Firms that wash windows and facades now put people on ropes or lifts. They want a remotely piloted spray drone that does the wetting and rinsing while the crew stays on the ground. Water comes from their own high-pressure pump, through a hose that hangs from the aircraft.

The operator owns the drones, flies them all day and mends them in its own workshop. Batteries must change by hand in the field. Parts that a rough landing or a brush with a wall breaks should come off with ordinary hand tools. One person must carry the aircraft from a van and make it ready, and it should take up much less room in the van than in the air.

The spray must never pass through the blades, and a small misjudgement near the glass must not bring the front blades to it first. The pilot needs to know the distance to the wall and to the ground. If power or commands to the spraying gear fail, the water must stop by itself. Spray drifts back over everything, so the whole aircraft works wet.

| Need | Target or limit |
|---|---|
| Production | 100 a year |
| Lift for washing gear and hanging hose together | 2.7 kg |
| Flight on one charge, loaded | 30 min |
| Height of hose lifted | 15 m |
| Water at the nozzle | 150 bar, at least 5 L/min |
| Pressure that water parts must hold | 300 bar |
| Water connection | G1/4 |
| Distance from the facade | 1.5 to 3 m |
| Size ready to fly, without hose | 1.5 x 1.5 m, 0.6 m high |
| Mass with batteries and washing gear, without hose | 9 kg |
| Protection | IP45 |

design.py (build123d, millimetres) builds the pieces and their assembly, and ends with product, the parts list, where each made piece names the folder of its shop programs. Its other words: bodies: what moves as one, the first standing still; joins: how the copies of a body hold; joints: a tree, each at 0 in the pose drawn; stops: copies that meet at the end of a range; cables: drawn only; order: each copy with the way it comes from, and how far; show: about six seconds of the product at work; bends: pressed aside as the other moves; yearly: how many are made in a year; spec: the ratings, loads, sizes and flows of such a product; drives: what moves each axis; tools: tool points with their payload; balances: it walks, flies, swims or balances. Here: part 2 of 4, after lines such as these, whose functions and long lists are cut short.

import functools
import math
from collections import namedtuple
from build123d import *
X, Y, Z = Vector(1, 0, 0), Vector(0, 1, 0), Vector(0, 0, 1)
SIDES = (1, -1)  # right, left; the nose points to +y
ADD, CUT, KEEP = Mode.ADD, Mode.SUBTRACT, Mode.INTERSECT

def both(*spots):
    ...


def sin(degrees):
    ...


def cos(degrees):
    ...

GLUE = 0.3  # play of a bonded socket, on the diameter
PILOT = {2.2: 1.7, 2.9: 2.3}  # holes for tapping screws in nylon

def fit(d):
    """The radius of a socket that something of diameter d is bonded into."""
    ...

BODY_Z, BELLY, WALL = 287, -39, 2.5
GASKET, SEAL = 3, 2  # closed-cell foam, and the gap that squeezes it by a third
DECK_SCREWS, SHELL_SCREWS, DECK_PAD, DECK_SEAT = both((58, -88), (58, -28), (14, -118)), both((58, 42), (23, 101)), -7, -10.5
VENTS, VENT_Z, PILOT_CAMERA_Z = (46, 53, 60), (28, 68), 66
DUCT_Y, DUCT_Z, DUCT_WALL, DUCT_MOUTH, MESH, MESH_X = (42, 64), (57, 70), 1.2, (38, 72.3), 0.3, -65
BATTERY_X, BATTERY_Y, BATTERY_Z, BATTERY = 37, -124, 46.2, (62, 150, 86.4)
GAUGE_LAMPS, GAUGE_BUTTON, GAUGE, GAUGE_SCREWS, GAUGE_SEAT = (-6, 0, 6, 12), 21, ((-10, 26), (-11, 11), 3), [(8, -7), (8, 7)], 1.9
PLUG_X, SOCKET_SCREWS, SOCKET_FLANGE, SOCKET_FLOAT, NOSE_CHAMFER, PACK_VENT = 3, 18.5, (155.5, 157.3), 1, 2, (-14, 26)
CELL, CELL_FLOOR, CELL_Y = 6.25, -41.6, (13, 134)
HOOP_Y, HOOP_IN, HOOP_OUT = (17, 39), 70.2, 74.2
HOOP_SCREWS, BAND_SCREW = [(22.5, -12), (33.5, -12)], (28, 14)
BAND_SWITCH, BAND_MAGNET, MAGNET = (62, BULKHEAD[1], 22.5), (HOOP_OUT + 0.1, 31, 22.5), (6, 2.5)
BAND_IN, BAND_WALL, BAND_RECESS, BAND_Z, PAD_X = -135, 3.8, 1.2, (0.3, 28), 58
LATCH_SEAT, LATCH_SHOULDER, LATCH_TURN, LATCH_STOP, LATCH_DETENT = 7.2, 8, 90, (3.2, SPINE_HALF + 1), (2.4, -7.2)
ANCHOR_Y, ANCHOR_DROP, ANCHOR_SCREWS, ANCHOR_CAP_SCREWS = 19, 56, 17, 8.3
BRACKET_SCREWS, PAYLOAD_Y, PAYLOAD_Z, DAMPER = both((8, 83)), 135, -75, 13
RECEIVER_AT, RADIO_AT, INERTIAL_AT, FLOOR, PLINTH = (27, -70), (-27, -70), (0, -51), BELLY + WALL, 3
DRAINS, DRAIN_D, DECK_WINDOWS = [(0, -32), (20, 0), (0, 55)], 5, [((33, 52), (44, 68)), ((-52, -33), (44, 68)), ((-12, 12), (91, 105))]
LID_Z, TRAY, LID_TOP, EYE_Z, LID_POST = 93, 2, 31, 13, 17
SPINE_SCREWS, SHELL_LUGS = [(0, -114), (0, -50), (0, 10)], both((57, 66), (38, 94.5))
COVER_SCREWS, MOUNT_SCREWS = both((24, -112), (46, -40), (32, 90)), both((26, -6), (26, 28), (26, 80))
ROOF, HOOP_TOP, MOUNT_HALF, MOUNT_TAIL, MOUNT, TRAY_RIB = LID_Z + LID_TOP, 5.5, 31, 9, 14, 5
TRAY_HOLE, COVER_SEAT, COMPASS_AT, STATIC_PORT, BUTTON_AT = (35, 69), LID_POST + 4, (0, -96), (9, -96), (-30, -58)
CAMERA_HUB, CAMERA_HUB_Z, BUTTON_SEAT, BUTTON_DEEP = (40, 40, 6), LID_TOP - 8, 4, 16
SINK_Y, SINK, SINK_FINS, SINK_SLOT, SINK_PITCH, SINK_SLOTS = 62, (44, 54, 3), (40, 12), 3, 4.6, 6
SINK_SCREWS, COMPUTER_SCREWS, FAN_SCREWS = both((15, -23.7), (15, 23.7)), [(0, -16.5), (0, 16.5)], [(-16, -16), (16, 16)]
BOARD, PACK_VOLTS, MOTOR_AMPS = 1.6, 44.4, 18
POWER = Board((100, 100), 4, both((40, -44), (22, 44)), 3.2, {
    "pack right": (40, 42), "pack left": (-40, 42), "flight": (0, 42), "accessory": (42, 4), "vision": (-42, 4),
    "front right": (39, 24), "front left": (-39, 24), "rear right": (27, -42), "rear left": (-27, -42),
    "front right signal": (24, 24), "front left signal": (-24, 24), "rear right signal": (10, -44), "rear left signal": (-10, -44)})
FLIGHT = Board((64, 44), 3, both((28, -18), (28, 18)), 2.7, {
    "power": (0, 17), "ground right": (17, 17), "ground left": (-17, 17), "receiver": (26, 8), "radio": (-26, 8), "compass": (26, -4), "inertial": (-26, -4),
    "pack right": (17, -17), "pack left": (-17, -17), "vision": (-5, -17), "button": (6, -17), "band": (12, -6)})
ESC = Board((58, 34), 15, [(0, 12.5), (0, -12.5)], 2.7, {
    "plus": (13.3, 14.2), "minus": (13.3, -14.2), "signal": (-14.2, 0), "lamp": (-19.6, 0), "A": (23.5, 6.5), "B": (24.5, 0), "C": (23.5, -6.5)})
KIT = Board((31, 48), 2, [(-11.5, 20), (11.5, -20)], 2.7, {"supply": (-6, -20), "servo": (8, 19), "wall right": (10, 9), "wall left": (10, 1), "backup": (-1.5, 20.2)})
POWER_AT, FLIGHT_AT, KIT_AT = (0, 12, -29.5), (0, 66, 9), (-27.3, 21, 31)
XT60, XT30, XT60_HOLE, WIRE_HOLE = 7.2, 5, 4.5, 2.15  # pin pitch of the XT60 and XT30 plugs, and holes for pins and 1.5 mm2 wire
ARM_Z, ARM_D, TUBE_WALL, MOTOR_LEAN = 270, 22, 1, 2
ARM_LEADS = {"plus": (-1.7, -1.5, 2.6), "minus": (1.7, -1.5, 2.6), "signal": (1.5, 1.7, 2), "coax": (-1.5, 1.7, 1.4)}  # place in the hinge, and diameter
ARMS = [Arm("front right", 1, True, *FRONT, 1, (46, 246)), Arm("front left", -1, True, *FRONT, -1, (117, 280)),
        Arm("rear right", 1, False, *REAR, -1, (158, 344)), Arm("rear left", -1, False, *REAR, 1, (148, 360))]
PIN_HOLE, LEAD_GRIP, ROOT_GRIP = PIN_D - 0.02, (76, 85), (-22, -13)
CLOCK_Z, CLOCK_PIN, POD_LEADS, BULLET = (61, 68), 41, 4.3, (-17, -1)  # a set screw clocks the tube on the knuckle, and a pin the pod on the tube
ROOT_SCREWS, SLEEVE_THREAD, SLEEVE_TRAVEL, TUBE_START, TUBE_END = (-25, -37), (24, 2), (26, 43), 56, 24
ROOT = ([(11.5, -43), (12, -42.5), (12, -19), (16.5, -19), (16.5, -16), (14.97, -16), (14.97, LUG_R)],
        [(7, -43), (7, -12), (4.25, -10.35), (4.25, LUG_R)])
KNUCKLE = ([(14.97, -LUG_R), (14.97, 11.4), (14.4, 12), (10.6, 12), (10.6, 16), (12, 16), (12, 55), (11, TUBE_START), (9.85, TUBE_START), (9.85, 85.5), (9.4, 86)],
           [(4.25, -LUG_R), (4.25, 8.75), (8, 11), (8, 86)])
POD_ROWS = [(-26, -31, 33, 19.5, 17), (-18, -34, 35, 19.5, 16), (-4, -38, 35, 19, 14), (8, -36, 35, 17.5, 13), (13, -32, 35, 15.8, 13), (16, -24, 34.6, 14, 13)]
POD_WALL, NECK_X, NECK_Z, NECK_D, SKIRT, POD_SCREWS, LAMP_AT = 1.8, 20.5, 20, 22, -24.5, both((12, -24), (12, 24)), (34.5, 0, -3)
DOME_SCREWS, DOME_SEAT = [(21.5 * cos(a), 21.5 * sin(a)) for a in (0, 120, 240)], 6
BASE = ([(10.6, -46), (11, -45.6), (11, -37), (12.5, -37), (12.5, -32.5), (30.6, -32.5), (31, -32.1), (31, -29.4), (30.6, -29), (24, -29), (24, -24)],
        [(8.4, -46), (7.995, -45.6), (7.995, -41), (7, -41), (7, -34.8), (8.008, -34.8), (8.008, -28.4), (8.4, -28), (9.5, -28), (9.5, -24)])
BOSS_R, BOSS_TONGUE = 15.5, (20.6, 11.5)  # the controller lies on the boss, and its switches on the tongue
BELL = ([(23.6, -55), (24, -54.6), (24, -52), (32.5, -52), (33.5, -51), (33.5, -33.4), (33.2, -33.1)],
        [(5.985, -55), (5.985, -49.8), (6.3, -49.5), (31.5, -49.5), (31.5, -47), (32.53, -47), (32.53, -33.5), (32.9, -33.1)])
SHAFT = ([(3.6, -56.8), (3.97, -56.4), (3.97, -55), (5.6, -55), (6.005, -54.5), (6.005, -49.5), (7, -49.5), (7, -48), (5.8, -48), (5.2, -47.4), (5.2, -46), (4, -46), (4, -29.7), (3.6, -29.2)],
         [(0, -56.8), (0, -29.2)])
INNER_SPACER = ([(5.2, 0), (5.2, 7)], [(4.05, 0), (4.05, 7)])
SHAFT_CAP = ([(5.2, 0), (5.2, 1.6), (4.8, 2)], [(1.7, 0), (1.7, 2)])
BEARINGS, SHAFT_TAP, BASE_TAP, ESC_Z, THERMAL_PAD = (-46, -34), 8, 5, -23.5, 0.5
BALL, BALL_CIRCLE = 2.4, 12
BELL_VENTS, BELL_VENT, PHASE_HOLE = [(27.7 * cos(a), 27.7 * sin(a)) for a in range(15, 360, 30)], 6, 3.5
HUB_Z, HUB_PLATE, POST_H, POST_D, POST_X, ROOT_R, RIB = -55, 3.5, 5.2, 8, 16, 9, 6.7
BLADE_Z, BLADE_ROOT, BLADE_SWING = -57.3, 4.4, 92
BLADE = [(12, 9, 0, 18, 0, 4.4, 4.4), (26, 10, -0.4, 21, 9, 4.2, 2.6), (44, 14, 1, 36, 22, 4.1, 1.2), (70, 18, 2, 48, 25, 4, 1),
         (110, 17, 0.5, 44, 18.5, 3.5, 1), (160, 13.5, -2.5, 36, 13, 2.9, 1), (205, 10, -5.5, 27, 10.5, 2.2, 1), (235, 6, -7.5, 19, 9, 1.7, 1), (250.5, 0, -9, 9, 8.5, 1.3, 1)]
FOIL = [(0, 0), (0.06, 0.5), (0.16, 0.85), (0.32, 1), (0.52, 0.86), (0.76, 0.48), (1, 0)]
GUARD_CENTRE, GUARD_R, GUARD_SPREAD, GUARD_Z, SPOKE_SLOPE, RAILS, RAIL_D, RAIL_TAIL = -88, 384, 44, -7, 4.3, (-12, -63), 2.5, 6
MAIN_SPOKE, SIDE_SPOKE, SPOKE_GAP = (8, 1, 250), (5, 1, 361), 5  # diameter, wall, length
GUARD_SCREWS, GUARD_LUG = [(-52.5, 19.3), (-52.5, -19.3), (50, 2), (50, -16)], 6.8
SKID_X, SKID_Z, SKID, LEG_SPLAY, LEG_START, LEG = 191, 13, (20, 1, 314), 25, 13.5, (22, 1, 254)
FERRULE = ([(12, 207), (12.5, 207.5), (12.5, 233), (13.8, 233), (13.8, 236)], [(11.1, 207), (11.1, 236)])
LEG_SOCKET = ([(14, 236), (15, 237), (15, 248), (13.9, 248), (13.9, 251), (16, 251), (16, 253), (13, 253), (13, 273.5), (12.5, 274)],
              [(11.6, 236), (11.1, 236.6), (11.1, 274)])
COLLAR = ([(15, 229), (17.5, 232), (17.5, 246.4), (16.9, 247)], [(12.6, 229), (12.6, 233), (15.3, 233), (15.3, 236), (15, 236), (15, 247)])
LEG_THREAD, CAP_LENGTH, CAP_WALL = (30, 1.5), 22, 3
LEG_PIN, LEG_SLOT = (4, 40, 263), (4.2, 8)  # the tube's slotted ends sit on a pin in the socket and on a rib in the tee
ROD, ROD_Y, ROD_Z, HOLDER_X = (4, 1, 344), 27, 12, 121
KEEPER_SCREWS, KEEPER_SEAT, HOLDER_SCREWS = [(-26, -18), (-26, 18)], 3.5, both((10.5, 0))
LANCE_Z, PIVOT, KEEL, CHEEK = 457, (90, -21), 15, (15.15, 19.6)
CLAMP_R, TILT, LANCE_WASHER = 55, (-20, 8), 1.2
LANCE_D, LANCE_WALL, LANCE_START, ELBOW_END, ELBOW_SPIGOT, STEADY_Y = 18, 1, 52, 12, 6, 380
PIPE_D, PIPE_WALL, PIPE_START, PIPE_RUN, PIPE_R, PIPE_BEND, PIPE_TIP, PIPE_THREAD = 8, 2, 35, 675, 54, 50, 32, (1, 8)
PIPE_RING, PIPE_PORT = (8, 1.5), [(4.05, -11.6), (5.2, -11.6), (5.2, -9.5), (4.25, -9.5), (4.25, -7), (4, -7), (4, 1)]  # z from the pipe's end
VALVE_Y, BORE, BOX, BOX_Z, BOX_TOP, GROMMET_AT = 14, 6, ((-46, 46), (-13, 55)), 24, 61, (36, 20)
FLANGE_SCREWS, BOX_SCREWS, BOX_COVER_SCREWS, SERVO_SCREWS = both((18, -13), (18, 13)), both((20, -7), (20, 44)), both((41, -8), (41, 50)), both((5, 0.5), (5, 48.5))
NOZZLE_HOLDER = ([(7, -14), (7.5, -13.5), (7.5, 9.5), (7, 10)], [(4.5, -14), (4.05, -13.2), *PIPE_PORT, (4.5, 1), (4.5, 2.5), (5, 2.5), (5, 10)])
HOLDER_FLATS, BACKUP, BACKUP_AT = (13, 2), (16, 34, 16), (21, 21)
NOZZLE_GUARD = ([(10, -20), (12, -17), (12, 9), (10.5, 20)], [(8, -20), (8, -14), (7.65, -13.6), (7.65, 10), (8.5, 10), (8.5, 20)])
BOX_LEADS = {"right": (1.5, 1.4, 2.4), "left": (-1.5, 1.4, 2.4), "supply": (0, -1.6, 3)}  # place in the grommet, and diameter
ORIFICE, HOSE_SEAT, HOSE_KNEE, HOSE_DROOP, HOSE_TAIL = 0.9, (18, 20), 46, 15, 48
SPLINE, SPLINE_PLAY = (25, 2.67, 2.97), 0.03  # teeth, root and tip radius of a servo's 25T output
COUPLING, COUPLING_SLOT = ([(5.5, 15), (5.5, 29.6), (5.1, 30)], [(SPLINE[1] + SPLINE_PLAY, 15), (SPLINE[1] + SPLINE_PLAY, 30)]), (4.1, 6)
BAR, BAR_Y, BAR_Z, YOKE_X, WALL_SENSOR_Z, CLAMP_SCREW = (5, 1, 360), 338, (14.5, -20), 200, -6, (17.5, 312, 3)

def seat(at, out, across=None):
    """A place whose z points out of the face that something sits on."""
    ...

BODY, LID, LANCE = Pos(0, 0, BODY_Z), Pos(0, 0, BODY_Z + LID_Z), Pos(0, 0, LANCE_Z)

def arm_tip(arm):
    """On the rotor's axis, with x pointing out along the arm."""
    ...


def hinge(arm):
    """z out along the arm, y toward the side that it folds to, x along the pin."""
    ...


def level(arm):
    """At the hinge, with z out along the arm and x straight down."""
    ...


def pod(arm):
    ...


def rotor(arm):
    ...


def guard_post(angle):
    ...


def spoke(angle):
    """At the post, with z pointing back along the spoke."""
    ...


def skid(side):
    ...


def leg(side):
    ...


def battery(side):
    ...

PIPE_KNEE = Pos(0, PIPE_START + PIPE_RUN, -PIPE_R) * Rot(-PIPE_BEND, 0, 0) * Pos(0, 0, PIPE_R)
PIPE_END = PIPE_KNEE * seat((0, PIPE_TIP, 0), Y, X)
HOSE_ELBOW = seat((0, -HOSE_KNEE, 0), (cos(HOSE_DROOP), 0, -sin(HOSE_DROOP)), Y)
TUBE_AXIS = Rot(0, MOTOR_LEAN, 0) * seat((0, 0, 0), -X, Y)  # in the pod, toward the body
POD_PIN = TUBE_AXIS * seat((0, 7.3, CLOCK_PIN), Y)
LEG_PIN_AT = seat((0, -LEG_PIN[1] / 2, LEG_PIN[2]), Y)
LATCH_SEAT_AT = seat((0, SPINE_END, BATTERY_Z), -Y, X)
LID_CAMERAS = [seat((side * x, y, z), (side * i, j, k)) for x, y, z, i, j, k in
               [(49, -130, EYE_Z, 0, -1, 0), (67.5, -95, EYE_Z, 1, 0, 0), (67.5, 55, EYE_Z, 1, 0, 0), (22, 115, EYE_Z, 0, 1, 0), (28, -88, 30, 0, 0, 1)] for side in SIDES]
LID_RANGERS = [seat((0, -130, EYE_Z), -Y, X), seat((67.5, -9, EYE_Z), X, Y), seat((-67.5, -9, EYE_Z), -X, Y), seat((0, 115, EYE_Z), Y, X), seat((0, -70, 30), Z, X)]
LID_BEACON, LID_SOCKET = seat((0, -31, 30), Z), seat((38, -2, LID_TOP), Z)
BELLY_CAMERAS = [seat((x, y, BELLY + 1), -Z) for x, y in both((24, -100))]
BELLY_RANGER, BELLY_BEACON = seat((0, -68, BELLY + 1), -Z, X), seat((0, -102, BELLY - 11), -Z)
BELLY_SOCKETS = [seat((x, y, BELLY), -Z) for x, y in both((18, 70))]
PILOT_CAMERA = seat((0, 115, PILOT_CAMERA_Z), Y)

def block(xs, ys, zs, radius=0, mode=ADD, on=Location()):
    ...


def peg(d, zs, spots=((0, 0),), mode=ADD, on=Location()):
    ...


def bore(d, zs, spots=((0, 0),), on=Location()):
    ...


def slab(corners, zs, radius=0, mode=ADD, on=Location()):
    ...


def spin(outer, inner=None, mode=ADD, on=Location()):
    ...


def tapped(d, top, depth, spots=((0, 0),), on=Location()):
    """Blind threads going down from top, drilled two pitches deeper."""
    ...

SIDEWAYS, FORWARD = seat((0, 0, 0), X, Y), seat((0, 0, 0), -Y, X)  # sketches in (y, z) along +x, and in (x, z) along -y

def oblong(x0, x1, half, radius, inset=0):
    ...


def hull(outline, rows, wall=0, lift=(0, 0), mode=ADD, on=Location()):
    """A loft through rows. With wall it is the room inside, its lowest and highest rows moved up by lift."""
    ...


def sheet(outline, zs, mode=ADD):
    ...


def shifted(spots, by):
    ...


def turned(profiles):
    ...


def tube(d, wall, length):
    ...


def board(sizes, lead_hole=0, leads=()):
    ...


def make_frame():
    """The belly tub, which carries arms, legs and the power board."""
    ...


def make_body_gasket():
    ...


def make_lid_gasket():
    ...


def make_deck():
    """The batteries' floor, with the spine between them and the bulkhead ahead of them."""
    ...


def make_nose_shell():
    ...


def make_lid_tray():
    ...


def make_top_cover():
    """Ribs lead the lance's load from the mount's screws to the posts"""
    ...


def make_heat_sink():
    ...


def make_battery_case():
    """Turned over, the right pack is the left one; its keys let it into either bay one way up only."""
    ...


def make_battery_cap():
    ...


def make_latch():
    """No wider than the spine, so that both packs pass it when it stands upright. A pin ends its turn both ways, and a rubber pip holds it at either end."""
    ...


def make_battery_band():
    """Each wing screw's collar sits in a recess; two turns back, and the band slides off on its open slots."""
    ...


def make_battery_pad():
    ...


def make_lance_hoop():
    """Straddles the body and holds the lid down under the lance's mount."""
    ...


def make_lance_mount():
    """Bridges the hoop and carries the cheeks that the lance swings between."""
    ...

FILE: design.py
def make_motor_pod():
    lamp = seat(LAMP_AT, X, Y)
    with BuildPart() as shell:
        spin([(33.5, -32.5), (33.5, SKIRT - 1.2), (32.3, SKIRT)])
        hull(oblong, POD_ROWS)
        spin([(14.3, 20), (14.3, 38), (15.3, 38.5), (15.3, 44), (14, 45)], on=TUBE_AXIS)
        for side in SIDES:
            block((-32, -27), (-9, 8), (side * 14, side * 20.3), 2, on=FORWARD)
            bore(2.6, (side * 19.5, side * 21), [(-29.5, z) for z in (-5.5, 4.5)], FORWARD)
            slab([(-21, 5), (-21, -6), (-7, -20), (10, -20), (-8, 5)], (side * 15, side * 20), 2, on=FORWARD)
        spin([(13, 10), (13, NECK_Z), (NECK_D / 2, NECK_Z), (NECK_D / 2, 25.5), (10.5, 26)], on=Pos(NECK_X, 0, 0))
        with BuildPart(mode=CUT):
            hull(oblong, POD_ROWS, POD_WALL, (-2, -POD_WALL))
            spin([(31.6, -32.5), (31.15, -32), (31.15, -29), (29.6, -29), (29.6, SKIRT - 2)])
            bore(7, (-29, SKIRT), POD_SCREWS)
            bore(26.5, (TUBE_END - 2, 45), on=TUBE_AXIS)
        land, seat_r = ARM_D / 2 + 0.05, fit(ARM_D) + 0.1  # a land at each end of the glue's seat centres the tube
        spin([(9, 20), (9, TUBE_END), (land, TUBE_END), (land, 27), (seat_r, 27.5), (seat_r, 38), (land, 38.5), (land, 44.4), (11.7, 45)], mode=CUT, on=TUBE_AXIS)
        bore(3.1, (0, 9), on=POD_PIN)
        bore(18, (8, 27), [(NECK_X, 0)])
        block((-6.5, 6.5), (-14, 14), (-3.5, 1), 4, on=lamp)
        block((-fit(7), fit(7)), (-fit(22), fit(22)), (-5, 0), 2, CUT, lamp)
        block((-4.7, 4.7), (-12.2, 12.2), (0, 3), 3, CUT, lamp)
        bore(3.4, (-30, SKIRT), POD_SCREWS)
    return shell.part


def make_antenna_fin():
    rows = [(0, -16.5, 15, 13.6, 13), (8, -15.5, 14.6, 13.3, 12.8), (22, -11.4, 12.6, 10.3, 9.8), (34, -9.8, 11.6, 9.2, 8.6), (47, -9, 11, 8.5, 8), (60, -8.5, 10.5, 8, 7.5), (73, -8, 10, 7.5, 7)]
    with BuildPart() as fin:
        hull(oblong, rows)
        hull(oblong, rows, 1.7, (0, -2), CUT)
        hull(oblong, [rows[0], (6.2, *rows[1][1:])], 1)
        bore(NECK_D + GLUE, (0, 6.2))
        block((-2, 4), (-6.6, -0.6), (52, 71.5))
    return fin.part


def make_antenna_dish():
    with BuildPart() as dish:
        spin([(13, 0), (14.5, 2.5), (20, 4), (26, 4.5), (27, 6), (27, 8)], [(fit(NECK_D), 0), (fit(NECK_D), 6.2), (9, 6.2), (9, 8)])
        bore(2.5, (0, 8), DOME_SCREWS)
        bore(4.8, (0, DOME_SEAT), DOME_SCREWS)
    return dish.part


def make_antenna_dome():
    with BuildPart() as dome:
        spin([(27, 0), (26.6, 3), (24.6, 4.5), (21.4, 34), (20.6, 35.4), (19, 36)])
        with BuildPart(mode=CUT):
            spin([(23.4, 0), (19.7, 34.2)])
            bore(5, (0, 9), DOME_SCREWS)
        bore(PILOT[2.2], (0, 8), DOME_SCREWS)
        bore(5, (0, 6), [(1.3 * x, 1.3 * y) for x, y in DOME_SCREWS])
    return dome.part


def boss_outline(grow=0):
    (reach, half), r = [size + grow for size in BOSS_TONGUE], BOSS_R + grow
    with BuildSketch() as sketch:
        Circle(r)
        with Locations((reach / 2, 0)):
            RectangleRounded(reach, 2 * half, 3)
        fillet([v for v in sketch.vertices() if abs(math.hypot(v.X, v.Y) - r) < 0.01 and abs(abs(v.Y) - half) < 0.01], 4.5)
    return sketch.sketch


def make_motor_base():
    flange, top = BASE[0][-2][1], BASE[0][-1][1]
    with BuildPart() as base:
        spin(*BASE)
        with BuildPart(mode=CUT):
            peg(70, (flange, top))
            sheet(boss_outline(), (flange, top), CUT)
        bore(3, (-33, -28), POD_SCREWS)
        bore(PHASE_HOLE, (-33, -28), [ESC.ports[phase] for phase in "ABC"])
        tapped(2.5, BASE[0][-1][1], BASE_TAP, ESC.holes)
    return base.part


def make_motor_bell():
    with BuildPart() as bell:
        spin(*BELL)
        bore(BELL_VENT, (-53, -49), BELL_VENTS)
        bore(4, (-56, -49), both((POST_X, 0)))
    return bell.part


def make_motor_shaft():
    with BuildPart() as shaft:
        spin(*SHAFT)
        tapped(3, SHAFT[0][-1][1], SHAFT_TAP)
    return shaft.part


def make_inner_spacer():
    return turned(INNER_SPACER)


def make_shaft_cap():
    return turned(SHAFT_CAP)


def make_thermal_pad():
    with BuildPart() as pad:
        with BuildSketch():
            add(boss_outline(0.3))
            Circle(9, mode=CUT)
            with Locations(*ESC.holes):
                Circle(1.4, mode=CUT)
        extrude(amount=THERMAL_PAD)
    return pad.part


def make_hub():
    """Its top lies against the bell; the rib between the posts stops the blades."""
    with BuildPart() as hub:
        with BuildSketch(Plane.XY.offset(-POST_H)):
            SlotCenterToCenter(2 * POST_X, 2 * ROOT_R)
        extrude(amount=-HUB_PLATE)
        peg(POST_D, (-POST_H, 0), both((POST_X, 0)))
        block((-RIB, RIB), (-ROOT_R, ROOT_R), (-POST_H, 0))
        bore(8, (-POST_H - HUB_PLATE, 0))
        bore(4.5, (-POST_H - HUB_PLATE, 0), both((POST_X, 0)))
    return hub.part


def foil(station, hand, skin):
    """Points from the leading to the trailing edge: skin is 1 on the upper face, -1 on the lower and 0 on the camber line."""
    x, y, z, chord, angle, thick, edge = station
    camber = 0.14 * chord * (1 - edge / thick)
    return [Vector(x, hand * (y - s * chord * cos(angle)), z - s * chord * sin(angle) + camber * s * (1 - s) + skin * (edge + (thick - edge) * full) / 2) for s, full in FOIL]


def propeller_blade(hand):
    sections = []
    for station in BLADE:
        upper, lower = foil(station, hand, 1), foil(station, hand, -1)
        with BuildLine() as outline:
            for points in (upper, lower[::-1]):
                add(Edge.make_spline(points, parameters=[s for s, _ in FOIL] if points is upper else [1 - s for s, _ in FOIL[::-1]]))
            Line(upper[-1], lower[-1])
            Line(lower[0], upper[0])
        sections.append(Face(outline.wire()))
    with BuildPart() as piece:
        loft(sections)
        block((0, BLADE[0][0]), (-ROOT_R, ROOT_R), (-BLADE_ROOT / 2, BLADE_ROOT / 2))
        peg(2 * ROOT_R, (-BLADE_ROOT / 2, BLADE_ROOT / 2))
        bore(POST_D + 0.2, (-3, 3))
    return piece.part


def make_anticlockwise_blade():
    return propeller_blade(1)


def make_clockwise_blade():
    return propeller_blade(-1)


def guard_bracket(side, hole):
    """Half a clamp on the arm, a strap round the pod and half the socket of the main spoke."""
    with BuildPart() as bracket:
        peg(31, (-76, -48), on=SIDEWAYS)
        block((-57, -48), (-23.5, 23.5), (-GUARD_LUG, 0), 2, on=FORWARD)
        slab([(-62, 0), (-49, 0), (-49, 16), (-43, 21.6), (28, 21.6), (38.5, 11), (38.5, 0), (44, 0), (44, 11.5), (30, 25.6), (-46, 27.8), (-62, 13)], (GUARD_Z - 8, GUARD_Z + 8))
        block((38.5, 57), (GUARD_Z - 13.5, GUARD_Z + 13.5), (-GUARD_LUG, 0), 4, on=FORWARD)
        slab([(-76, 5), (-72, 5), (-60, 14), (-60, 23), (-64, 24), (-76, 13)], (4, 19))
        end = SPOKE_GAP + SIDE_SPOKE[2]
        peg(9.4, (end - 17, end + 3), on=spoke(GUARD_SPREAD))
        bore(SIDE_SPOKE[0] + GLUE, (end - 30, end), on=spoke(GUARD_SPREAD))
        bore(ARM_D, (-80, -45), on=SIDEWAYS)
        bore(MAIN_SPOKE[0], (0, SPOKE_GAP + MAIN_SPOKE[2]), on=spoke(0))
        bore(hole, (-8, 1), GUARD_SCREWS, FORWARD)
        block((-90, 70), (-30, 0.3), (-40, 40), 0, CUT)
        if side < 0:
            mirror(about=Plane.XZ, mode=Mode.REPLACE)
    return bracket.part


def make_left_guard_bracket():
    return guard_bracket(1, 3.2)


def make_right_guard_bracket():
    return guard_bracket(-1, PILOT[2.9])


def post(angle, d):
    socket = guard_post(angle).inverse() * spoke(angle)
    with BuildPart() as piece:
        spin([(3.5, -71), (4.5, -70), (4.5, d / 2 + 1.4), (3.5, d / 2 + 2.4)])
        peg(d + 3.6, (-2, 22), on=socket)
        for z in RAILS:
            spin([(4.4, z - 5), (6.5, z - 3), (6.5, z + 3), (4.4, z + 5)])
            peg(RAIL_D + 3.2, (-9, 9), [(0, z)], on=FORWARD)
            block((-fit(RAIL_D), 8), (-10, 10), (z - fit(RAIL_D), z + fit(RAIL_D)), 0, CUT)
        bore(d + GLUE, (SPOKE_GAP, 23), on=socket)
    return piece.part


def make_main_post():
    return post(0, MAIN_SPOKE[0])


def make_side_post():
    return post(GUARD_SPREAD, SIDE_SPOKE[0])


def make_main_spoke():
    return tube(*MAIN_SPOKE)


def make_side_spoke():
    return tube(*SIDE_SPOKE)


def make_guard_rail():
    with BuildPart() as rail:
        with BuildLine() as path:
            arc = CenterArc((0, 0), GUARD_R, -GUARD_SPREAD, 2 * GUARD_SPREAD)
            Line(arc @ 0 - (arc % 0) * RAIL_TAIL, arc @ 0)
            Line(arc @ 1, arc @ 1 + (arc % 1) * RAIL_TAIL)
        with BuildSketch(Plane(arc @ 0 - (arc % 0) * RAIL_TAIL, z_dir=arc % 0)):
            Circle(RAIL_D / 2)
        sweep(path=path.wire())
    return rail.part


# ---------------------------------------------------------------- legs

def make_leg_socket():
    with BuildPart() as socket:
        spin(*LEG_SOCKET)
        bore(LEG_PIN[0] - 0.02, (0, LEG_PIN[1]), on=LEG_PIN_AT)
    return socket.part


def make_leg_ferrule():
    return turned(FERRULE)


def make_leg_collar():
    return turned(COLLAR)


def make_leg_tube():
    wide, deep = LEG_SLOT
    with BuildPart() as piece:
        add(tube(*LEG))
        for end in (0, LEG[2]):
            block((-wide / 2, wide / 2), (end - deep, end + deep), (-LEG[0], LEG[0]), 2, CUT, FORWARD)
    return piece.part


def make_skid_tube():
    return tube(*SKID)


def make_skid_tee():
    rods, up = [(s * ROD_Y, ROD_Z - SKID_Z) for s in SIDES], Rot(0, -LEG_SPLAY, 0)
    with BuildPart() as tee:
        spin([(11.4, -24), (12.4, -22), (12.4, 22), (11.4, 24)], on=FORWARD)
        spin([(11, 2), (13.2, 10), (13.2, 33), (12.4, 34)], on=up)
        block((-36, -8), (-32, 32), (-9, ROD_Z - SKID_Z), 4)
        spin([(10.7, -40), (10.7, -24), (fit(SKID[0]), -23.4), (fit(SKID[0]), 23.4), (10.7, 24), (10.7, 40)], mode=CUT, on=FORWARD)
        spin([(fit(LEG[0]), LEG_START), (fit(LEG[0]), 33.4), (11.7, 34)], mode=CUT, on=up)
        block((0.1 - LEG_SLOT[0] / 2, LEG_SLOT[0] / 2 - 0.1), (-11.5, 11.5), (LEG_START, LEG_START + 5), on=up)
        bore(ROD[0], (-40, -18.5), rods, SIDEWAYS)
        bore(PILOT[2.9], (-8, 0), KEEPER_SCREWS)
    return tee.part


def make_rod_keeper():
    with BuildPart() as keeper:
        block((-35, -18), (-32, 32), (0.3, 4.5), 3)
        bore(ROD[0], (-40, -15), [(s * ROD_Y, 0) for s in SIDES], SIDEWAYS)
        bore(3.2, (0, 5), KEEPER_SCREWS)
        bore(6, (KEEPER_SEAT, 5), KEEPER_SCREWS)
    return keeper.part


def make_skid_cap():
    r = SKID[0] / 2
    with BuildPart() as cap:
        peg(2 * (r + CAP_WALL), (CAP_WALL - CAP_LENGTH, CAP_WALL))
        fillet(cap.edges().sort_by(Axis.Z)[-1], 2.5)
        bore(2 * r - 0.3, (-CAP_LENGTH, 0))
    return cap.part


def make_cross_rod():
    return tube(*ROD)


def make_sensor_saddle():
    with BuildPart() as saddle:
        block((-11, 11), (-31.5, 31.5), (-5, 4), 3)
        block((-15.5, 15.5), (-11, 11), (-5, 14), 3)
        bore(ROD[0] + GLUE, (-20, 20), [(s * ROD_Y, 0) for s in SIDES], SIDEWAYS)
        bore(12.4, (-5, 14))
        bore(3.2, (-5, 14), HOLDER_SCREWS)
        bore(6, (-5, 8), HOLDER_SCREWS)
    return saddle.part


def make_sensor_holder():
    with BuildPart() as holder:
        slab([(-19, 0), (19, 0), (19, 30), (14, 37), (14, 46), (-14, 46), (-14, 37), (-19, 30)], (-12, 12), 1.5, on=FORWARD)
        slab([(-11, 39), (-15, 39), (-38, -9), (-38, -21), (-34.5, -21), (-34.5, -9.5), (-13, 22), (-11, 22)], (-10, 10), on=SIDEWAYS)
        block((-11.5, 11.5), (-9, 9), (14, 47), 3, CUT)
        spin([(5, 0), (5, 2), (fit(12), 2), (fit(12), 15)], mode=CUT)
        bore(PILOT[2.9], (0, 9), HOLDER_SCREWS)
    return holder.part


# ---------------------------------------------------------------- lance

def make_lance_cradle():
    bolts = [PIVOT, (PIVOT[0] + CLAMP_R, PIVOT[1])]
    with BuildPart() as cradle:
        block((-22.5, 22.5), (-17.5, 17.5), (-55, -51), 4, on=FORWARD)
        spin([(11.5, -300), (13, -296), (13, -55)], on=FORWARD)
        for y in (78, 120, 162, 204):
            spin([(12, -y - 16), (14.8, -y - 14), (14.8, -y - 2), (12, -y)], on=FORWARD)
        slab([(70, -4), (78, -29), (156, -29), (200, -9), (200, -4)], (-KEEL, KEEL), 2, on=SIDEWAYS)
        for window in ([(98, -26), (137, -26), (132, -15), (103, -15)], [(154, -25), (178, -15), (154, -15)]):
            slab(window, (-20, 20), 1.5, CUT, SIDEWAYS)
        spin([(fit(LANCE_D), -300), (fit(LANCE_D), -280), (10.8, -276), (10.8, -76), (fit(LANCE_D), -72), (fit(LANCE_D), -51)], mode=CUT, on=FORWARD)
        bore(5.2, (-20, 20), bolts, SIDEWAYS)
        bore(3.2, (-56, -50), FLANGE_SCREWS, FORWARD)
    return cradle.part


def make_valve_housing():
    with BuildPart() as housing:
        block((-27, 27), (-21, 51), (-19, BOX_Z), 4)
        spin([(16, 21), (16, 31), (14, 33)], on=FORWARD)
        block((-13.2, 13.2), (-6.2, 48.2), (-13, BOX_Z), 0, CUT)
        block((-10.2, 10.2), (-18.2, -6), (-13, BOX_Z), 0, CUT)
        for side in SIDES:
            block((side * 15.2, side * 25), (-1, 38), (-17, BOX_Z), 2, CUT)
            block((side * 12.2, side * 25), (-19, -12), (-17, BOX_Z), 2, CUT)
        bore(22, (18, 34), on=FORWARD)
        bore(PIPE_D + 2, (-52, -48), on=FORWARD)
        bore(PILOT[2.9], (-52, -41), FLANGE_SCREWS, FORWARD)
        bore(PILOT[2.9], (16, BOX_Z), BOX_SCREWS)
    return housing.part


def make_box_base():
    with BuildPart() as base:
        block(*BOX, (BOX_Z, BOX_Z + 3), 3)
        block((-27, 27), (-21, 0), (BOX_Z, BOX_Z + 1.6), 4)
        for ys in ((-3, 3.8), (45.2, 52)):
            block((-9, 9), ys, (BOX_Z + 3, 34), 1)
        peg(6, (BOX_Z + 3, KIT_AT[2]), shifted(KIT.holes, KIT_AT))
        bore(13, (BOX_Z, BOX_Z + 3), [(0, VALVE_Y)])
        bore(11, (BOX_Z, BOX_Z + 3), [GROMMET_AT])
        bore(3.2, (BOX_Z, BOX_Z + 3), BOX_SCREWS + BOX_COVER_SCREWS)
        bore(PILOT[2.2], (25.5, 34), SERVO_SCREWS)
        bore(PILOT[2.2], (25.2, 34), shifted(KIT.holes, KIT_AT))
    return base.part


def make_box_cover():
    (x0, x1), (y0, y1) = BOX
    with BuildPart() as cover:
        block(*BOX, (BOX_Z + 3, BOX_TOP), 3)
        fillet(cover.faces().sort_by(Axis.Z)[-1].edges(), 1.5)
        with BuildPart(mode=CUT):
            block((x0 + 1.8, x1 - 1.8), (y0 + 1.8, y1 - 1.8), (BOX_Z, BOX_TOP - 1.8), 1.5)
            bore(7.6, (BOX_Z, BOX_TOP), BOX_COVER_SCREWS)
        bore(PILOT[2.9], (BOX_Z, BOX_Z + 12), BOX_COVER_SCREWS)
    return cover.part


def spline(play=0):
    teeth, *radii = SPLINE
    return [((radii[k % 2] + play) * cos(180 * k / teeth), (radii[k % 2] + play) * sin(180 * k / teeth)) for k in range(2 * teeth)]


def make_valve_coupling():
    """Splined for the servo and slotted for the valve's stem; it floats between the two."""
    wide, deep = COUPLING_SLOT
    with BuildPart() as coupling:
        spin(COUPLING[0])
        slab(spline(SPLINE_PLAY), [z for _, z in COUPLING[1]], 0, CUT)
        block((-wide / 2, wide / 2), (-6, 6), (COUPLING[0][0][1], COUPLING[0][0][1] + deep), 0, CUT)
    return coupling.part


def make_lance_pipe():
    start, knee = Vector(0, PIPE_START, 0), Vector(0, PIPE_START + PIPE_RUN, 0)
    with BuildPart() as pipe:
        with BuildLine() as path:
            Line(start, knee)
            TangentArc(knee, PIPE_KNEE.position, tangent=Y)
            Line(PIPE_KNEE.position, PIPE_END.position)
        with BuildSketch(Plane(start, z_dir=Y)):
            Circle(PIPE_D / 2)
            Circle(PIPE_D / 2 - PIPE_WALL, mode=CUT)
        sweep(path=path.wire())
    return pipe.part


def make_lance_sleeve():
    return tube(LANCE_D, LANCE_WALL, PIPE_START + PIPE_RUN - ELBOW_END - LANCE_START)


def make_lance_elbow():
    """Half of the sleeve's bend, alike at both ends; two are bonded round the pipe."""
    ends = [Rot(-side * PIPE_BEND / 2, 0, 0) * seat((0, 0, PIPE_R), Y * side, X) for side in SIDES]
    r, spigot, length = LANCE_D / 2, LANCE_D / 2 - LANCE_WALL - GLUE / 2, ELBOW_END + ELBOW_SPIGOT
    with BuildPart() as elbow:
        with BuildSketch(Plane(ends[0])) as section:
            Circle(r)
            Circle(fit(PIPE_D), mode=CUT)
        revolve(section.sketch, Axis.X, PIPE_BEND)
        for end in ends:
            spin([(r, 0), (r, ELBOW_END), (spigot, ELBOW_END), (spigot, length - 0.5), (spigot - 0.5, length)], [(fit(PIPE_D), 0), (fit(PIPE_D), length)], on=end)
        block((-20, 0.05), (-60, 60), (0, 80), 0, CUT)
    return elbow.part


def make_nozzle_holder():
    """M8 x 1 and an O-ring on the pipe, M10 x 1 for the nozzle, and two flats for a spanner."""
    flats, start = HOLDER_FLATS
    with BuildPart() as holder:
        spin(*NOZZLE_HOLDER)
        for side in SIDES:
            block((-10, 10), (side * flats / 2, side * 10), (start, 11), 0, CUT)
    return holder.part


def make_nozzle_guard():
    return turned(NOZZLE_GUARD)


def make_bar_clamp():
    x, y, top = CLAMP_SCREW
    with BuildPart() as clamp:
        peg(26, (-348, -301), on=FORWARD)
        block((-15, 15), (-25, 19.5), (-BAR_Y - 8, -BAR_Y + 8), 5, on=FORWARD)
        block((9, x + 4.5), (y - 6, y + 6), (-8, top), 2)
        bore(LANCE_D, (-350, -300), on=FORWARD)
        block((0, 30), (300, 350), (-0.5, 0.5), 0, CUT)
        bore(BAR[0] + GLUE, (-20, 20), [(BAR_Y, z) for z in BAR_Z], SIDEWAYS)
        bore(3.2, (0, top), [(x, y)])
        bore(PILOT[2.9], (-8, 0), [(x, y)])
    return clamp.part


def make_sensor_bar():
    return tube(*BAR)


def make_sensor_yoke():
    bars, end = [(0, z) for z in BAR_Z], BAR[2] / 2 - YOKE_X
    with BuildPart() as piece:
        slab([(-22, -24), (-17.5, -24), (-17.5, 13.5), (17.5, 13.5), (17.5, -14), (22, -14), (22, 18), (-22, 18)], (-6, 6), 1.5, on=FORWARD)
        peg(8.4, (-36, -18), bars, on=SIDEWAYS)
        bore(BAR[0] + GLUE, (-40, end), bars, SIDEWAYS)
        bore(3.4, (-23, 23), [(0, WALL_SENSOR_Z)], SIDEWAYS)
    return piece.part


def make_power_board():
    return board(POWER, XT60_HOLE, [pin for side in ("right", "left") for pin in shifted(both((XT60 / 2, 0)), POWER.ports[f"pack {side}"])])


def make_flight_board():
    return board(FLIGHT)


def make_speed_controller():
    return board(ESC, WIRE_HOLE, [ESC.ports[name] for name in ("plus", "minus", *"ABC")])


def make_kit_board():
    return board(KIT)


# ---------------------------------------------------------------- bought parts

def screw(d, length, head, high, dome, tip=None):
    tip = tip or (0.38 * d, 0.12 * d)
    with BuildPart() as piece:
        spin([(tip[0], -length), (d / 2, tip[1] - length), (d / 2, 0), (head / 2, 0), (head / 2, high * (1 - dome)), (head / 2 * (1 - 0.2 * dome), high * (1 - 0.4 * dome)), (head / 2 * (1 - 0.6 * dome), high)])
        with BuildSketch(Plane.XY.offset(high)):
            RegularPolygon(0.33 * d, 6, major_radius=False)
        extrude(amount=-0.6 * high, mode=CUT)
    return piece.part


@functools.cache
def tapping(d, length):
    return screw(d, length, 1.9 * d, 0.83 * d, 0.5, (0.1 * d, 0.8 * d))


@functools.cache
def button_head(d, length):
    return screw(d, length, 1.9 * d, 0.55 * d, 0.85)


def cap_head(d, length):
    return screw(d, length, 1.7 * d, d, 0.1)


def set_screw(d, length):
    with BuildPart() as piece:
        spin([(0.33 * d, -length), (d / 2, 0.17 * d - length), (d / 2, 0)])
        with BuildSketch():
            RegularPolygon(d / 4, 6, major_radius=False)
        extrude(amount=-0.5 * length, mode=CUT)
    return piece.part


def dowel(d, length):
    return turned(([(0.4 * d, 0), (d / 2, 0.1 * d), (d / 2, length - 0.1 * d), (0.4 * d, length)], None))


def nut(d, flats, high):
    with BuildPart() as piece:
        with BuildSketch():
            RegularPolygon(flats / 2, 6, major_radius=False)
            Circle(d / 2, mode=CUT)
        extrude(amount=high)
    return piece.part


def ring(outside, inside, zs):
    return turned(([(outside / 2, z) for z in zs], [(inside / 2, z) for z in zs]))


def make_clamp_nut():
    with BuildPart() as wing_nut:
        spin([(5, 0), (4, 6.5)])
        right = [(4.5, 2.3), (12.5, 8.5), (12.5, 11.5), (10.5, 13), (8.5, 13), (3, 6.5)]
        slab(right + [(-x, z) for x, z in right[::-1]], (-1, 1), on=FORWARD)
        bore(5, (0, 13))
    return wing_nut.part


def o_ring(inside, cord):
    with BuildPart() as piece:
        Torus((inside + cord) / 2, cord / 2)
    return piece.part


def make_latch_screw():
    """Its shoulder seats on the insert, so that the wave washer alone sets the latch's friction."""
    with BuildPart() as piece:
        spin([(1.6, -5.5), (2, -5.1), (2, 0), (2.75, 0), (2.75, LATCH_SHOULDER), (4.25, LATCH_SHOULDER), (4.25, LATCH_SHOULDER + 2), (3.85, LATCH_SHOULDER + 2.4)])
        block((-5, 5), (-0.6, 0.6), (LATCH_SHOULDER + 1.2, LATCH_SHOULDER + 3), 0, CUT)
    return piece.part


def make_band_screw():
    with BuildPart() as piece:
        spin([(1.55, -6), (2, -5.55), (2, 0), (4, 0), (3.2, 5)])
        right = [(3.4, 2), (10, 7), (10, 9.3), (8.5, 10.5), (6.8, 10.5), (2.4, 5)]
        slab(right + [(-x, z) for x, z in right[::-1]], (-0.9, 0.9), on=FORWARD)
    return piece.part


def make_latch_detent():
    return turned(([(2, -4), (2, 0), (0.6, 1)], None))


def make_drain_valve():
    return turned(([(1, -6), (3, -1), (4, -1), (4, 0), (DRAIN_D / 2 - 0.1, 0), (DRAIN_D / 2 - 0.1, WALL)], [(0, -6), (0, -4.5), (1.5, 0), (1.5, WALL)]))


def make_power_button():
    return turned(([(3, -BUTTON_DEEP), (3, -11), (4, -11), (4, 0), (5.5, 0), (5.5, 1), (4.5, 1.8), (2.8, 1.8), (2.8, 2.6)], None))


def make_bearing_outer_ring():
    with BuildPart() as race:
        add(ring(16, 12.6, (0, 5)))
        with Locations((0, 0, 2.5)):
            Torus(BALL_CIRCLE / 2, BALL / 2 + 0.02, mode=CUT)
    return race.part


def make_bearing_inner_ring():
    with BuildPart() as race:
        add(ring(10.6, 8, (0, 5)))
        with Locations((0, 0, 2.5)):
            Torus(BALL_CIRCLE / 2, BALL / 2)
    return race.part


def lead_grip(radius, zs):
    with BuildPart() as grip:
        peg(2 * radius * 1.1, zs)
        for u, v, d in ARM_LEADS.values():
            bore(d, zs, [(u, v)])
    return grip.part


def make_lead_grip():
    """Seals the arm and grips its leads, so that folding pulls on their coil in the knuckle and not on their plugs."""
    return lead_grip(KNUCKLE[1][-1][0], LEAD_GRIP)


def make_root_grip():
    """Seals the frame against the open hinge, and grips the leads on that side."""
    return lead_grip(ROOT[1][0][0], ROOT_GRIP)


def make_stator():
    with BuildPart() as stator:
        peg(36, (-46, -37))
        with BuildSketch(Plane.XY.offset(-46)), PolarLocations(28.9, 24):
            Rectangle(2, 6)
        extrude(amount=9)
        with BuildSketch(Plane.XY.offset(-48)), PolarLocations(23.4, 24):
            RectangleRounded(9.4, 4.6, 1)
        extrude(amount=13)
        peg(40, (-45.5, -37.5))
        bore(22.06, (-48, -35))
    return stator.part


def make_magnet_ring():
    with BuildPart() as magnets:
        spin([(32.5, -47), (32.5, -36)], [(31.6, -47), (31.6, -36)])
        with BuildSketch(Plane.XY.offset(-46.5)), PolarLocations(31.1, 28):
            Rectangle(1.4, 5.4)
        extrude(amount=10)
    return magnets.part


def make_camera():
    return turned(([(5, -12), (5, 0), (6, 0), (6, 1), (4, 1), (3.4, 0.3)], [(0, -12), (0, 0.8)]))


def make_pilot_camera():
    return turned(([(9, -19), (9, 0), (10, 0), (10, 3), (7.5, 3), (6.5, 1.5)], [(0, -19), (0, 2.5)]))


def make_beacon():
    return turned(([(5, -12), (5, 0), (6, 0), (6, 2.5), (5, 5), (2.5, 6.5)], None))


def make_ranger():
    with BuildPart() as ranger:
        block((-9, 9), (-4, 4), (-9, 0), 3.9)
        block((-10, 10), (-5, 5), (0, 1), 4.9)
        bore(7.4, (0.2, 1), both((5, 0)))
    return ranger.part


def make_status_lamp():
    with BuildPart() as lamp:
        block((-3.5, 3.5), (-11, 11), (-4, 0), 2)
        block((-4.5, 4.5), (-12, 12), (0, 1.2), 3)
        for y in (-7, 0, 7):
            spin([(2.2, 1.2), (1.2, 2)], on=Pos(0, y, 0))
    return lamp.part


def make_panel_socket():
    return turned(([(4, -7), (4, 0), (5.5, 0), (5.5, 2), (4.2, 2), (4.2, 8)], None))


def module(wide, long, high, holes=(), d=0):
    with BuildPart() as piece:
        block((-wide / 2, wide / 2), (-long / 2, long / 2), (0, high), 1.5 if min(wide, long) > 4 else 0)
        if holes:
            bore(d, (0, high), holes)
    return piece.part


def make_vision_computer():
    """Its sockets face outward, where a finger reaches them once the cover is off."""
    with BuildPart() as computer:
        add(module(44, 40, 6, COMPUTER_SCREWS, 2.7))
        for side in SIDES:
            block((side * 21, side * 22), (-1, 15), (1.2, 5.4), 0, CUT)
        block((-19, -9), (-20, -19), (1.2, 5.4), 0, CUT)
        block((-9, 9), (19, 20), (1.2, 5.4), 0, CUT)
    return computer.part


def make_inertial_pad():
    return module(24, 16, 3)

def make_satellite_antenna():
    return turned(([(18, 0), (18, 3), (14, 4), (14, 28)], None))


def make_fan():
    with BuildPart() as fan:
        block((-20, 20), (-20, 20), (0, 10), 3)
        bore(38, (0, 10))
        peg(18, (0, 10))
        with BuildSketch(), PolarLocations(14, 7):
            Rectangle(11, 2.5)
        extrude(amount=2)
        bore(3.4, (0, 10), both((16, -16), (16, 16)))
    return fan.part


def make_cells():
    """Twelve pouch cells in a stack, with their two main tabs. Bonded to one wall, they have a tenth of their height to swell into."""
    tail, nose = CELL_Y
    with BuildPart() as cells:
        block((-29.2, 29.2), (CELL_FLOOR, CELL_FLOOR + 12 * CELL), (-nose, -tail), 2, on=FORWARD)
        for k in range(1, 12):
            for side in SIDES:
                block((side * 28.4, side * 30), CELL_Y, (CELL_FLOOR + k * CELL - 0.3, CELL_FLOOR + k * CELL + 0.3), 0, CUT)
        for side in SIDES:
            block((side * 10, side * 22), (nose, 135), (-3, 3))
    return cells.part


def make_battery_board():
    """Lies in the current's way, between the cells' tabs and the plug."""
    with BuildPart() as piece:
        block((-27, 27), (-36, 36), (-141, -135), 2, on=FORWARD)
    return piece.part


def make_gauge_board():
    with BuildPart() as piece:
        block(*GAUGE[:2], (-GAUGE[2], 0), 2, on=FORWARD)
        bore(2.2, (-0.4, 0), [(x, 0) for x in GAUGE_LAMPS], FORWARD)
        bore(6.4, (-0.4, 0), [(GAUGE_BUTTON, 0)], FORWARD)
        bore(2.5, (-GAUGE[2], 0), GAUGE_SCREWS, FORWARD)
        bore(4.6, (-GAUGE_SEAT, 0), GAUGE_SCREWS, FORWARD)
    return piece.part


def make_battery_plug():
    with BuildPart() as plug:
        block((-13, 13), (141, 150), (-6, 6))
        block((-15, 15), (146, 148), (-8, 8))
        block((-9.05, 9.05), (143, 150), (-2.05, 2.05), 0, CUT)
        hull(oblong, [(-150, -10.5, 10.5, 3.5, 0.3), (-148, -9, 9, 2, 0.3)], mode=CUT, on=FORWARD)
    return plug.part


def make_battery_socket():
    """Its pointed blade finds the plug's funnel, and its body floats in the flange."""
    with BuildPart() as socket:
        hull(oblong, [(-146, -9, 9, 2, 0.3), (-144, -7.7, 7.7, 0.7, 0.3)], on=FORWARD)
        block((-9, 9), (146, 150), (-2, 2))
        block((-13, 13), (150, 162), (-6, 6))
        block((-22, 22), SOCKET_FLANGE, (-8.5, 8.5))
        bore(2.5, (-160, -153), both((SOCKET_SCREWS, 0)), FORWARD)
    return socket.part


def make_damper():
    neck, barb = 3, 3.7
    return turned(([(2.6, -DAMPER - 4), (barb, -DAMPER - 2), (neck, -DAMPER - 2), (neck, -DAMPER), (5, -DAMPER), (7, 3 - DAMPER), (7.8, -DAMPER / 2), (7, -3), (5, 0), (neck, 0), (neck, 3), (barb, 3), (2.6, 5)],
                   [(1.2, -DAMPER - 4), (1.2, -DAMPER), (5.8, -DAMPER / 2), (1.2, 0), (1.2, 5)]))


def make_grommet():
    with BuildPart() as grommet:
        spin([(5, -1.5), (6.2, 0), (5.5, 0), (5.5, 3), (7, 3), (7, 4.5)])
        for x, y, d in BOX_LEADS.values():
            bore(d, (-2, 5), [(x, y)])
    return grommet.part


def make_lead_bush():
    r = PHASE_HOLE / 2
    return turned(([(r, -33), (r, -29), (2.5, -29), (2.5, -28.2)], [(1.35, -33), (1.35, -28.2)]))


def make_ground_sensor():
    return turned(([(6, 2), (6, 66), (5, 67), (5, 72), (3.4, 77)], None))


def make_wall_sensor():
    with BuildPart() as sensor:
        block((-14, 14), (-13, 13), (-10, 12), 4, on=FORWARD)
        peg(20, (-13, -10), on=FORWARD)
        peg(8, (-17.5, 17.5), on=SIDEWAYS)
        for side in SIDES:
            bore(3, (side * 12, side * 17.5), on=SIDEWAYS)
    return sensor.part


def make_valve_body():
    """G1/4 inlet, M8 x 1 outlet with a groove for an O-ring."""
    with BuildPart() as body:
        block((-13, 13), (-6, 34), (-13, 13), 2)
        spin([(12, -48), (12, -34), (10, -34), (10, 18)], on=FORWARD)
        spin([(PIPE_PORT[0][0], -48), *shifted(PIPE_PORT, (0, -PIPE_START)), (BORE / 2, 1 - PIPE_START), (BORE / 2, 7), (6.58, 7), (6.58, 18)], mode=CUT, on=FORWARD)
        with Locations((0, VALVE_Y, 0)):
            Sphere(7.02, mode=CUT)
        bore(5.84, (0, 13), [(0, VALVE_Y)])
    return body.part


def make_valve_ball():
    with BuildPart() as ball:
        Sphere(7)
        peg(5.8, (0, 15))
        block((-2, 2), (-5, 5), (14.5, 20.5))
        bore(BORE, (-8, 8), on=SIDEWAYS)
    return ball.part


def make_servo():
    with BuildPart() as servo:
        block((-10, 10), (4, 45), (31, 57), 1.5)
        block((-9, 9), (-3, 52), (34, 36.5), 1)
        bore(2.6, (34, 37), SERVO_SCREWS)
        bore(6.06, (31, 35), [(0, VALVE_Y)])
    return servo.part


def make_servo_output():
    with BuildPart() as output:
        slab(spline(), (25, 30.5))
        peg(5.97, (30.5, 35))
    return output.part


def make_hose_end():
    """G1/4 male, hexagon, swivelling elbow, the quick coupling's sleeve and the crimped ferrule."""
    with BuildPart() as end:
        spin([(6.58, 8), (6.58, HOSE_SEAT[1]), (9.5, HOSE_SEAT[1]), (9.5, 24), (6, 24), (6, HOSE_KNEE)], on=FORWARD)
        with BuildSketch(Plane(FORWARD).offset(24)):
            RegularPolygon(7, 6, major_radius=False)
        extrude(amount=14)
        block((-6.5, 6.5), (-6.5, 6.5), (-6.5, 6.5), 3, on=HOSE_ELBOW)
        spin([(5.5, 0), (5.5, 10), (8, 11), (8, 28), (5.5, 29), (5.5, HOSE_TAIL - 1), (4.8, HOSE_TAIL)], on=HOSE_ELBOW)
        bore(5, (8, HOSE_KNEE + 2.5), on=FORWARD)
        bore(4, (0, HOSE_TAIL), on=HOSE_ELBOW)
    return end.part


def make_nozzle():
    """M10 x 1, with an orifice and a slot that spreads the fan."""
    with BuildPart() as nozzle:
        peg(10, (3, 10))
        with BuildSketch(Plane.XY.offset(10)):
            RegularPolygon(5.5, 6, major_radius=False)
        extrude(amount=7)
        spin([(2.5, 3), (2.5, 13), (ORIFICE / 2, 14.5), (ORIFICE / 2, 17)], mode=CUT)
        block((-7, 7), (-0.8, 0.8), (15.5, 17), 0, CUT)
    return nozzle.part


# ---------------------------------------------------------------- assembly

def on_top(place, spots, z):
    return [place * Pos(x, y, z) for x, y in spots]


def from_below(place, spots, z):
    return [place * seat((x, y, z), -Z) for x, y in spots]


def from_sides(place, spots, x):
    return [place * seat((side * x, y, z), X * side) for side in SIDES for y, z in spots]


def each(piece, places):
    return [piece.moved(place) for place in places]


PODS, ROTORS, HINGES = [pod(a) for a in ARMS], [rotor(a) for a in ARMS], [hinge(a) for a in ARMS]
GUARDS, NECKS = [arm_tip(a) for a in ARMS if a.front], [p * Pos(NECK_X, 0, NECK_Z) for p in PODS]
LEGS, SKIDS, PACKS = [leg(s) for s in SIDES], [skid(s) for s in SIDES], [battery(s) for s in SIDES]
PLUGS, LEVELS = [p * Pos(PLUG_X, 0, 0) for p in PACKS], [level(a) for a in ARMS]
POD_TURNS = {name: math.degrees(math.atan2(v, u)) - 90 for name, (u, v, _) in ARM_LEADS.items()}  # where each lead lies round the arm as it enters the pod
BULLETS = [level(a) * Rot(0, 0, POD_TURNS[pole]) * Pos(POD_LEADS, 0, a.length) for a in ARMS for pole in ("plus", "minus")]
PIPE_RINGS = [place * Pos(0, 0, (PIPE_PORT[1][1] + PIPE_PORT[2][1]) / 2) for place in (LANCE * Pos(0, PIPE_START, 0) * FORWARD, LANCE * PIPE_END)]
SADDLES = [Pos(s * HOLDER_X, 0, ROD_Z) for s in SIDES]
SINK_AT, LATCH_AT = LID * Pos(0, SINK_Y, TRAY), BODY * LATCH_SEAT_AT
ANCHOR_AT, VALVE_AT, NOZZLE_AT = BODY * Pos(0, ANCHOR_Y, BELLY), LANCE * Pos(0, VALVE_Y, 0), LANCE * PIPE_END
BOLTS = [LANCE * seat((0, PIVOT[0] + reach, PIVOT[1]), X, Y) for reach in (0, CLAMP_R)]
PANEL_SOCKETS = [(LID * LID_SOCKET, 2), *[(BODY * place, WALL) for place in BELLY_SOCKETS]]  # with the wall that each passes
BAND_SEATS = from_sides(BODY, [BAND_SCREW], HOOP_OUT + BAND_WALL - BAND_RECESS)
WALL_SENSORS = [LANCE * Pos(s * YOKE_X, BAR_Y, WALL_SENSOR_Z) for s in SIDES]

if __name__ == "__main__":
    assembly = Compound(children=[
        BODY * make_frame(),  # Frame-1
        *each(make_drain_valve(), on_top(BODY, DRAINS, BELLY)),  # Drain valve
        BODY * Pos(0, 0, -(SEAL + GASKET) / 2) * make_body_gasket(),  # Body gasket-1
        BODY * make_deck(),  # Deck-1
        *each(tapping(2.9, 9.5), from_below(BODY, DECK_SCREWS, DECK_SEAT)),  # Deck screw
        BODY * make_nose_shell(),  # Nose shell-1
        *each(tapping(2.9, 22), from_below(BODY, SHELL_SCREWS, DECK_SEAT)),  # Shell screw
        BODY * Pos(0, SINK_Y, DUCT_MOUTH[1]) * turned(([(DUCT_MOUTH[0] / 2, 0), (DUCT_MOUTH[0] / 2, MESH)], None)),  # Inlet mesh-1
        BODY * seat((MESH_X, VENTS[1], sum(VENT_Z) / 2), X, Y) * module(24, 46, MESH),  # Outlet mesh-1
        LID * make_lid_tray(),  # Lid tray-1
        *each(tapping(2.9, 9.5), on_top(LID, SPINE_SCREWS, TRAY)),  # Tray screw
        *each(tapping(2.9, 13), on_top(LID, SHELL_LUGS, TRAY_RIB)),  # Lug screw
        LID * Pos(0, 0, TRAY + (SEAL - GASKET) / 2) * make_lid_gasket(),  # Lid gasket-1
        LID * make_top_cover(),  # Top cover-1
        *each(ring(5.8, 3, (0, 1)), on_top(LID, COVER_SCREWS, COVER_SEAT)),  # Cover seal
        *each(tapping(2.9, 13), on_top(LID, COVER_SCREWS, COVER_SEAT + 1)),  # Cover screw
        LID * Pos(*BUTTON_AT, LID_TOP) * make_power_button(),  # Power button-1
        LID * Pos(*BUTTON_AT, LID_TOP - BUTTON_SEAT - 4) * nut(8, 13, 4),  # Button nut-1
        LID * Pos(0, 0, CAMERA_HUB_Z) * module(*CAMERA_HUB),  # Camera hub-1
        LID * Pos(*COMPASS_AT, TRAY) * module(26, 16, 7),  # Compass-1
        *each(make_camera(), [LID * p for p in LID_CAMERAS] + [BODY * p for p in BELLY_CAMERAS]),  # Stereo camera
        *each(make_ranger(), [LID * p for p in LID_RANGERS] + [BODY * BELLY_RANGER]),  # Ranger
        *each(make_beacon(), [LID * LID_BEACON, BODY * BELLY_BEACON]),  # Beacon
        *each(make_panel_socket(), [place for place, _ in PANEL_SOCKETS]),  # Panel socket
        *each(nut(8, 13, 4), [place * Pos(0, 0, -wall - 4) * Rot(0, 0, 30) for place, wall in PANEL_SOCKETS]),  # Socket nut
        BODY * PILOT_CAMERA * make_pilot_camera(),  # Pilot camera-1
        BODY * Pos(POWER_AT) * make_power_board(),  # Power board-1
        *each(tapping(2.9, 9.5), on_top(BODY * Pos(POWER_AT), POWER.holes, BOARD)),  # Power board screw
        BODY * Pos(FLIGHT_AT) * make_flight_board(),  # Flight board-1
        *each(tapping(2.2, 6.5), on_top(BODY * Pos(FLIGHT_AT), FLIGHT.holes, BOARD)),  # Flight board screw
        BODY * Pos(*RECEIVER_AT, FLOOR + PLINTH) * module(22, 40, 9),  # Satellite receiver-1
        BODY * Pos(*RADIO_AT, FLOOR + PLINTH) * module(22, 40, 9),  # Radio-1
        BODY * Pos(*INERTIAL_AT, FLOOR) * make_inertial_pad(),  # Inertial pad-1
        BODY * Pos(*INERTIAL_AT, FLOOR + 3) * module(24, 16, 12),  # Inertial unit-1
        SINK_AT * make_heat_sink(),  # Heat sink-1
        *each(tapping(2.2, 9.5), on_top(SINK_AT, SINK_SCREWS, SINK[2])),  # Sink screw
        SINK_AT * Pos(0, 0, SINK[2]) * make_vision_computer(),  # Vision computer-1
        *each(button_head(2.5, 10), on_top(SINK_AT, COMPUTER_SCREWS, SINK[2] + 6)),  # Computer screw
        SINK_AT * Pos(0, 0, -SINK_FINS[1] - 10) * make_fan(),  # Fan-1
        *each(button_head(3, 16), from_below(SINK_AT, FAN_SCREWS, -SINK_FINS[1] - 10)),  # Fan screw
        *each(make_battery_socket(), PLUGS),  # Battery socket
        *each(tapping(2.2, 6.5), [p * seat((s * SOCKET_SCREWS, SOCKET_FLANGE[1], 0), Y) for p in PLUGS for s in SIDES]),  # Socket screw
        *each(make_battery_case(), PACKS),  # Battery case
        *each(make_gauge_board(), PACKS),  # Gauge board
        *each(tapping(2.2, 6.5), [p * seat((x, GAUGE_SEAT, z), -Y) for p in PACKS for x, z in GAUGE_SCREWS]),  # Gauge screw
        *each(make_battery_board(), PACKS),  # Battery board
        *each(make_cells(), PACKS),  # Cells
        *each(make_battery_plug(), PLUGS),  # Battery plug
        *each(make_battery_cap(), PACKS),  # Battery cap
        *each(turned(([(5, 0), (5, MESH)], None)), [p * seat((PACK_VENT[0], BATTERY[1] - 2, PACK_VENT[1]), -Y) for p in PACKS]),  # Pack vent
        LATCH_AT * ring(5, 4, (-6, 0)),  # Latch insert-1
        LATCH_AT * Pos(*LATCH_STOP, -6) * dowel(2, 8),  # Latch stop-1
        LATCH_AT * Pos(LATCH_DETENT) * make_latch_detent(),  # Latch detent-1
        LATCH_AT * make_latch(),  # Latch-1
        LATCH_AT * ring(9, 5.7, (LATCH_SEAT + 0.1, LATCH_SHOULDER - 0.1)),  # Latch washer-1
        LATCH_AT * make_latch_screw(),  # Latch screw-1
        BODY * make_lance_hoop(),  # Lance hoop-1
        *each(tapping(2.9, 13), from_sides(BODY, HOOP_SCREWS, HOOP_OUT)),  # Hoop screw
        BODY * make_lance_mount(),  # Lance mount-1
        *each(tapping(2.9, 16), on_top(LID, MOUNT_SCREWS[:2], LID_TOP + MOUNT_TAIL)),  # Mount tail screw
        *each(tapping(2.9, 22), on_top(LID, MOUNT_SCREWS[2:], LID_TOP + MOUNT)),  # Mount screw
        *each(ring(5, 4, (-4, 0)), from_sides(BODY, [BAND_SCREW], HOOP_OUT)),  # Band insert
        BODY * make_battery_band(),  # Battery band-1
        BODY * seat(BAND_MAGNET, X) * turned(([(MAGNET[0] / 2, 0), (MAGNET[0] / 2, MAGNET[1])], None)),  # Band magnet-1
        BODY * seat(BAND_SWITCH, Y, X) * module(6, 8, 3),  # Band switch-1
        *each(make_battery_pad(), [BODY * seat((s * PAD_X, BAND_IN + 12, 6), -Y, X) for s in SIDES]),  # Battery pad
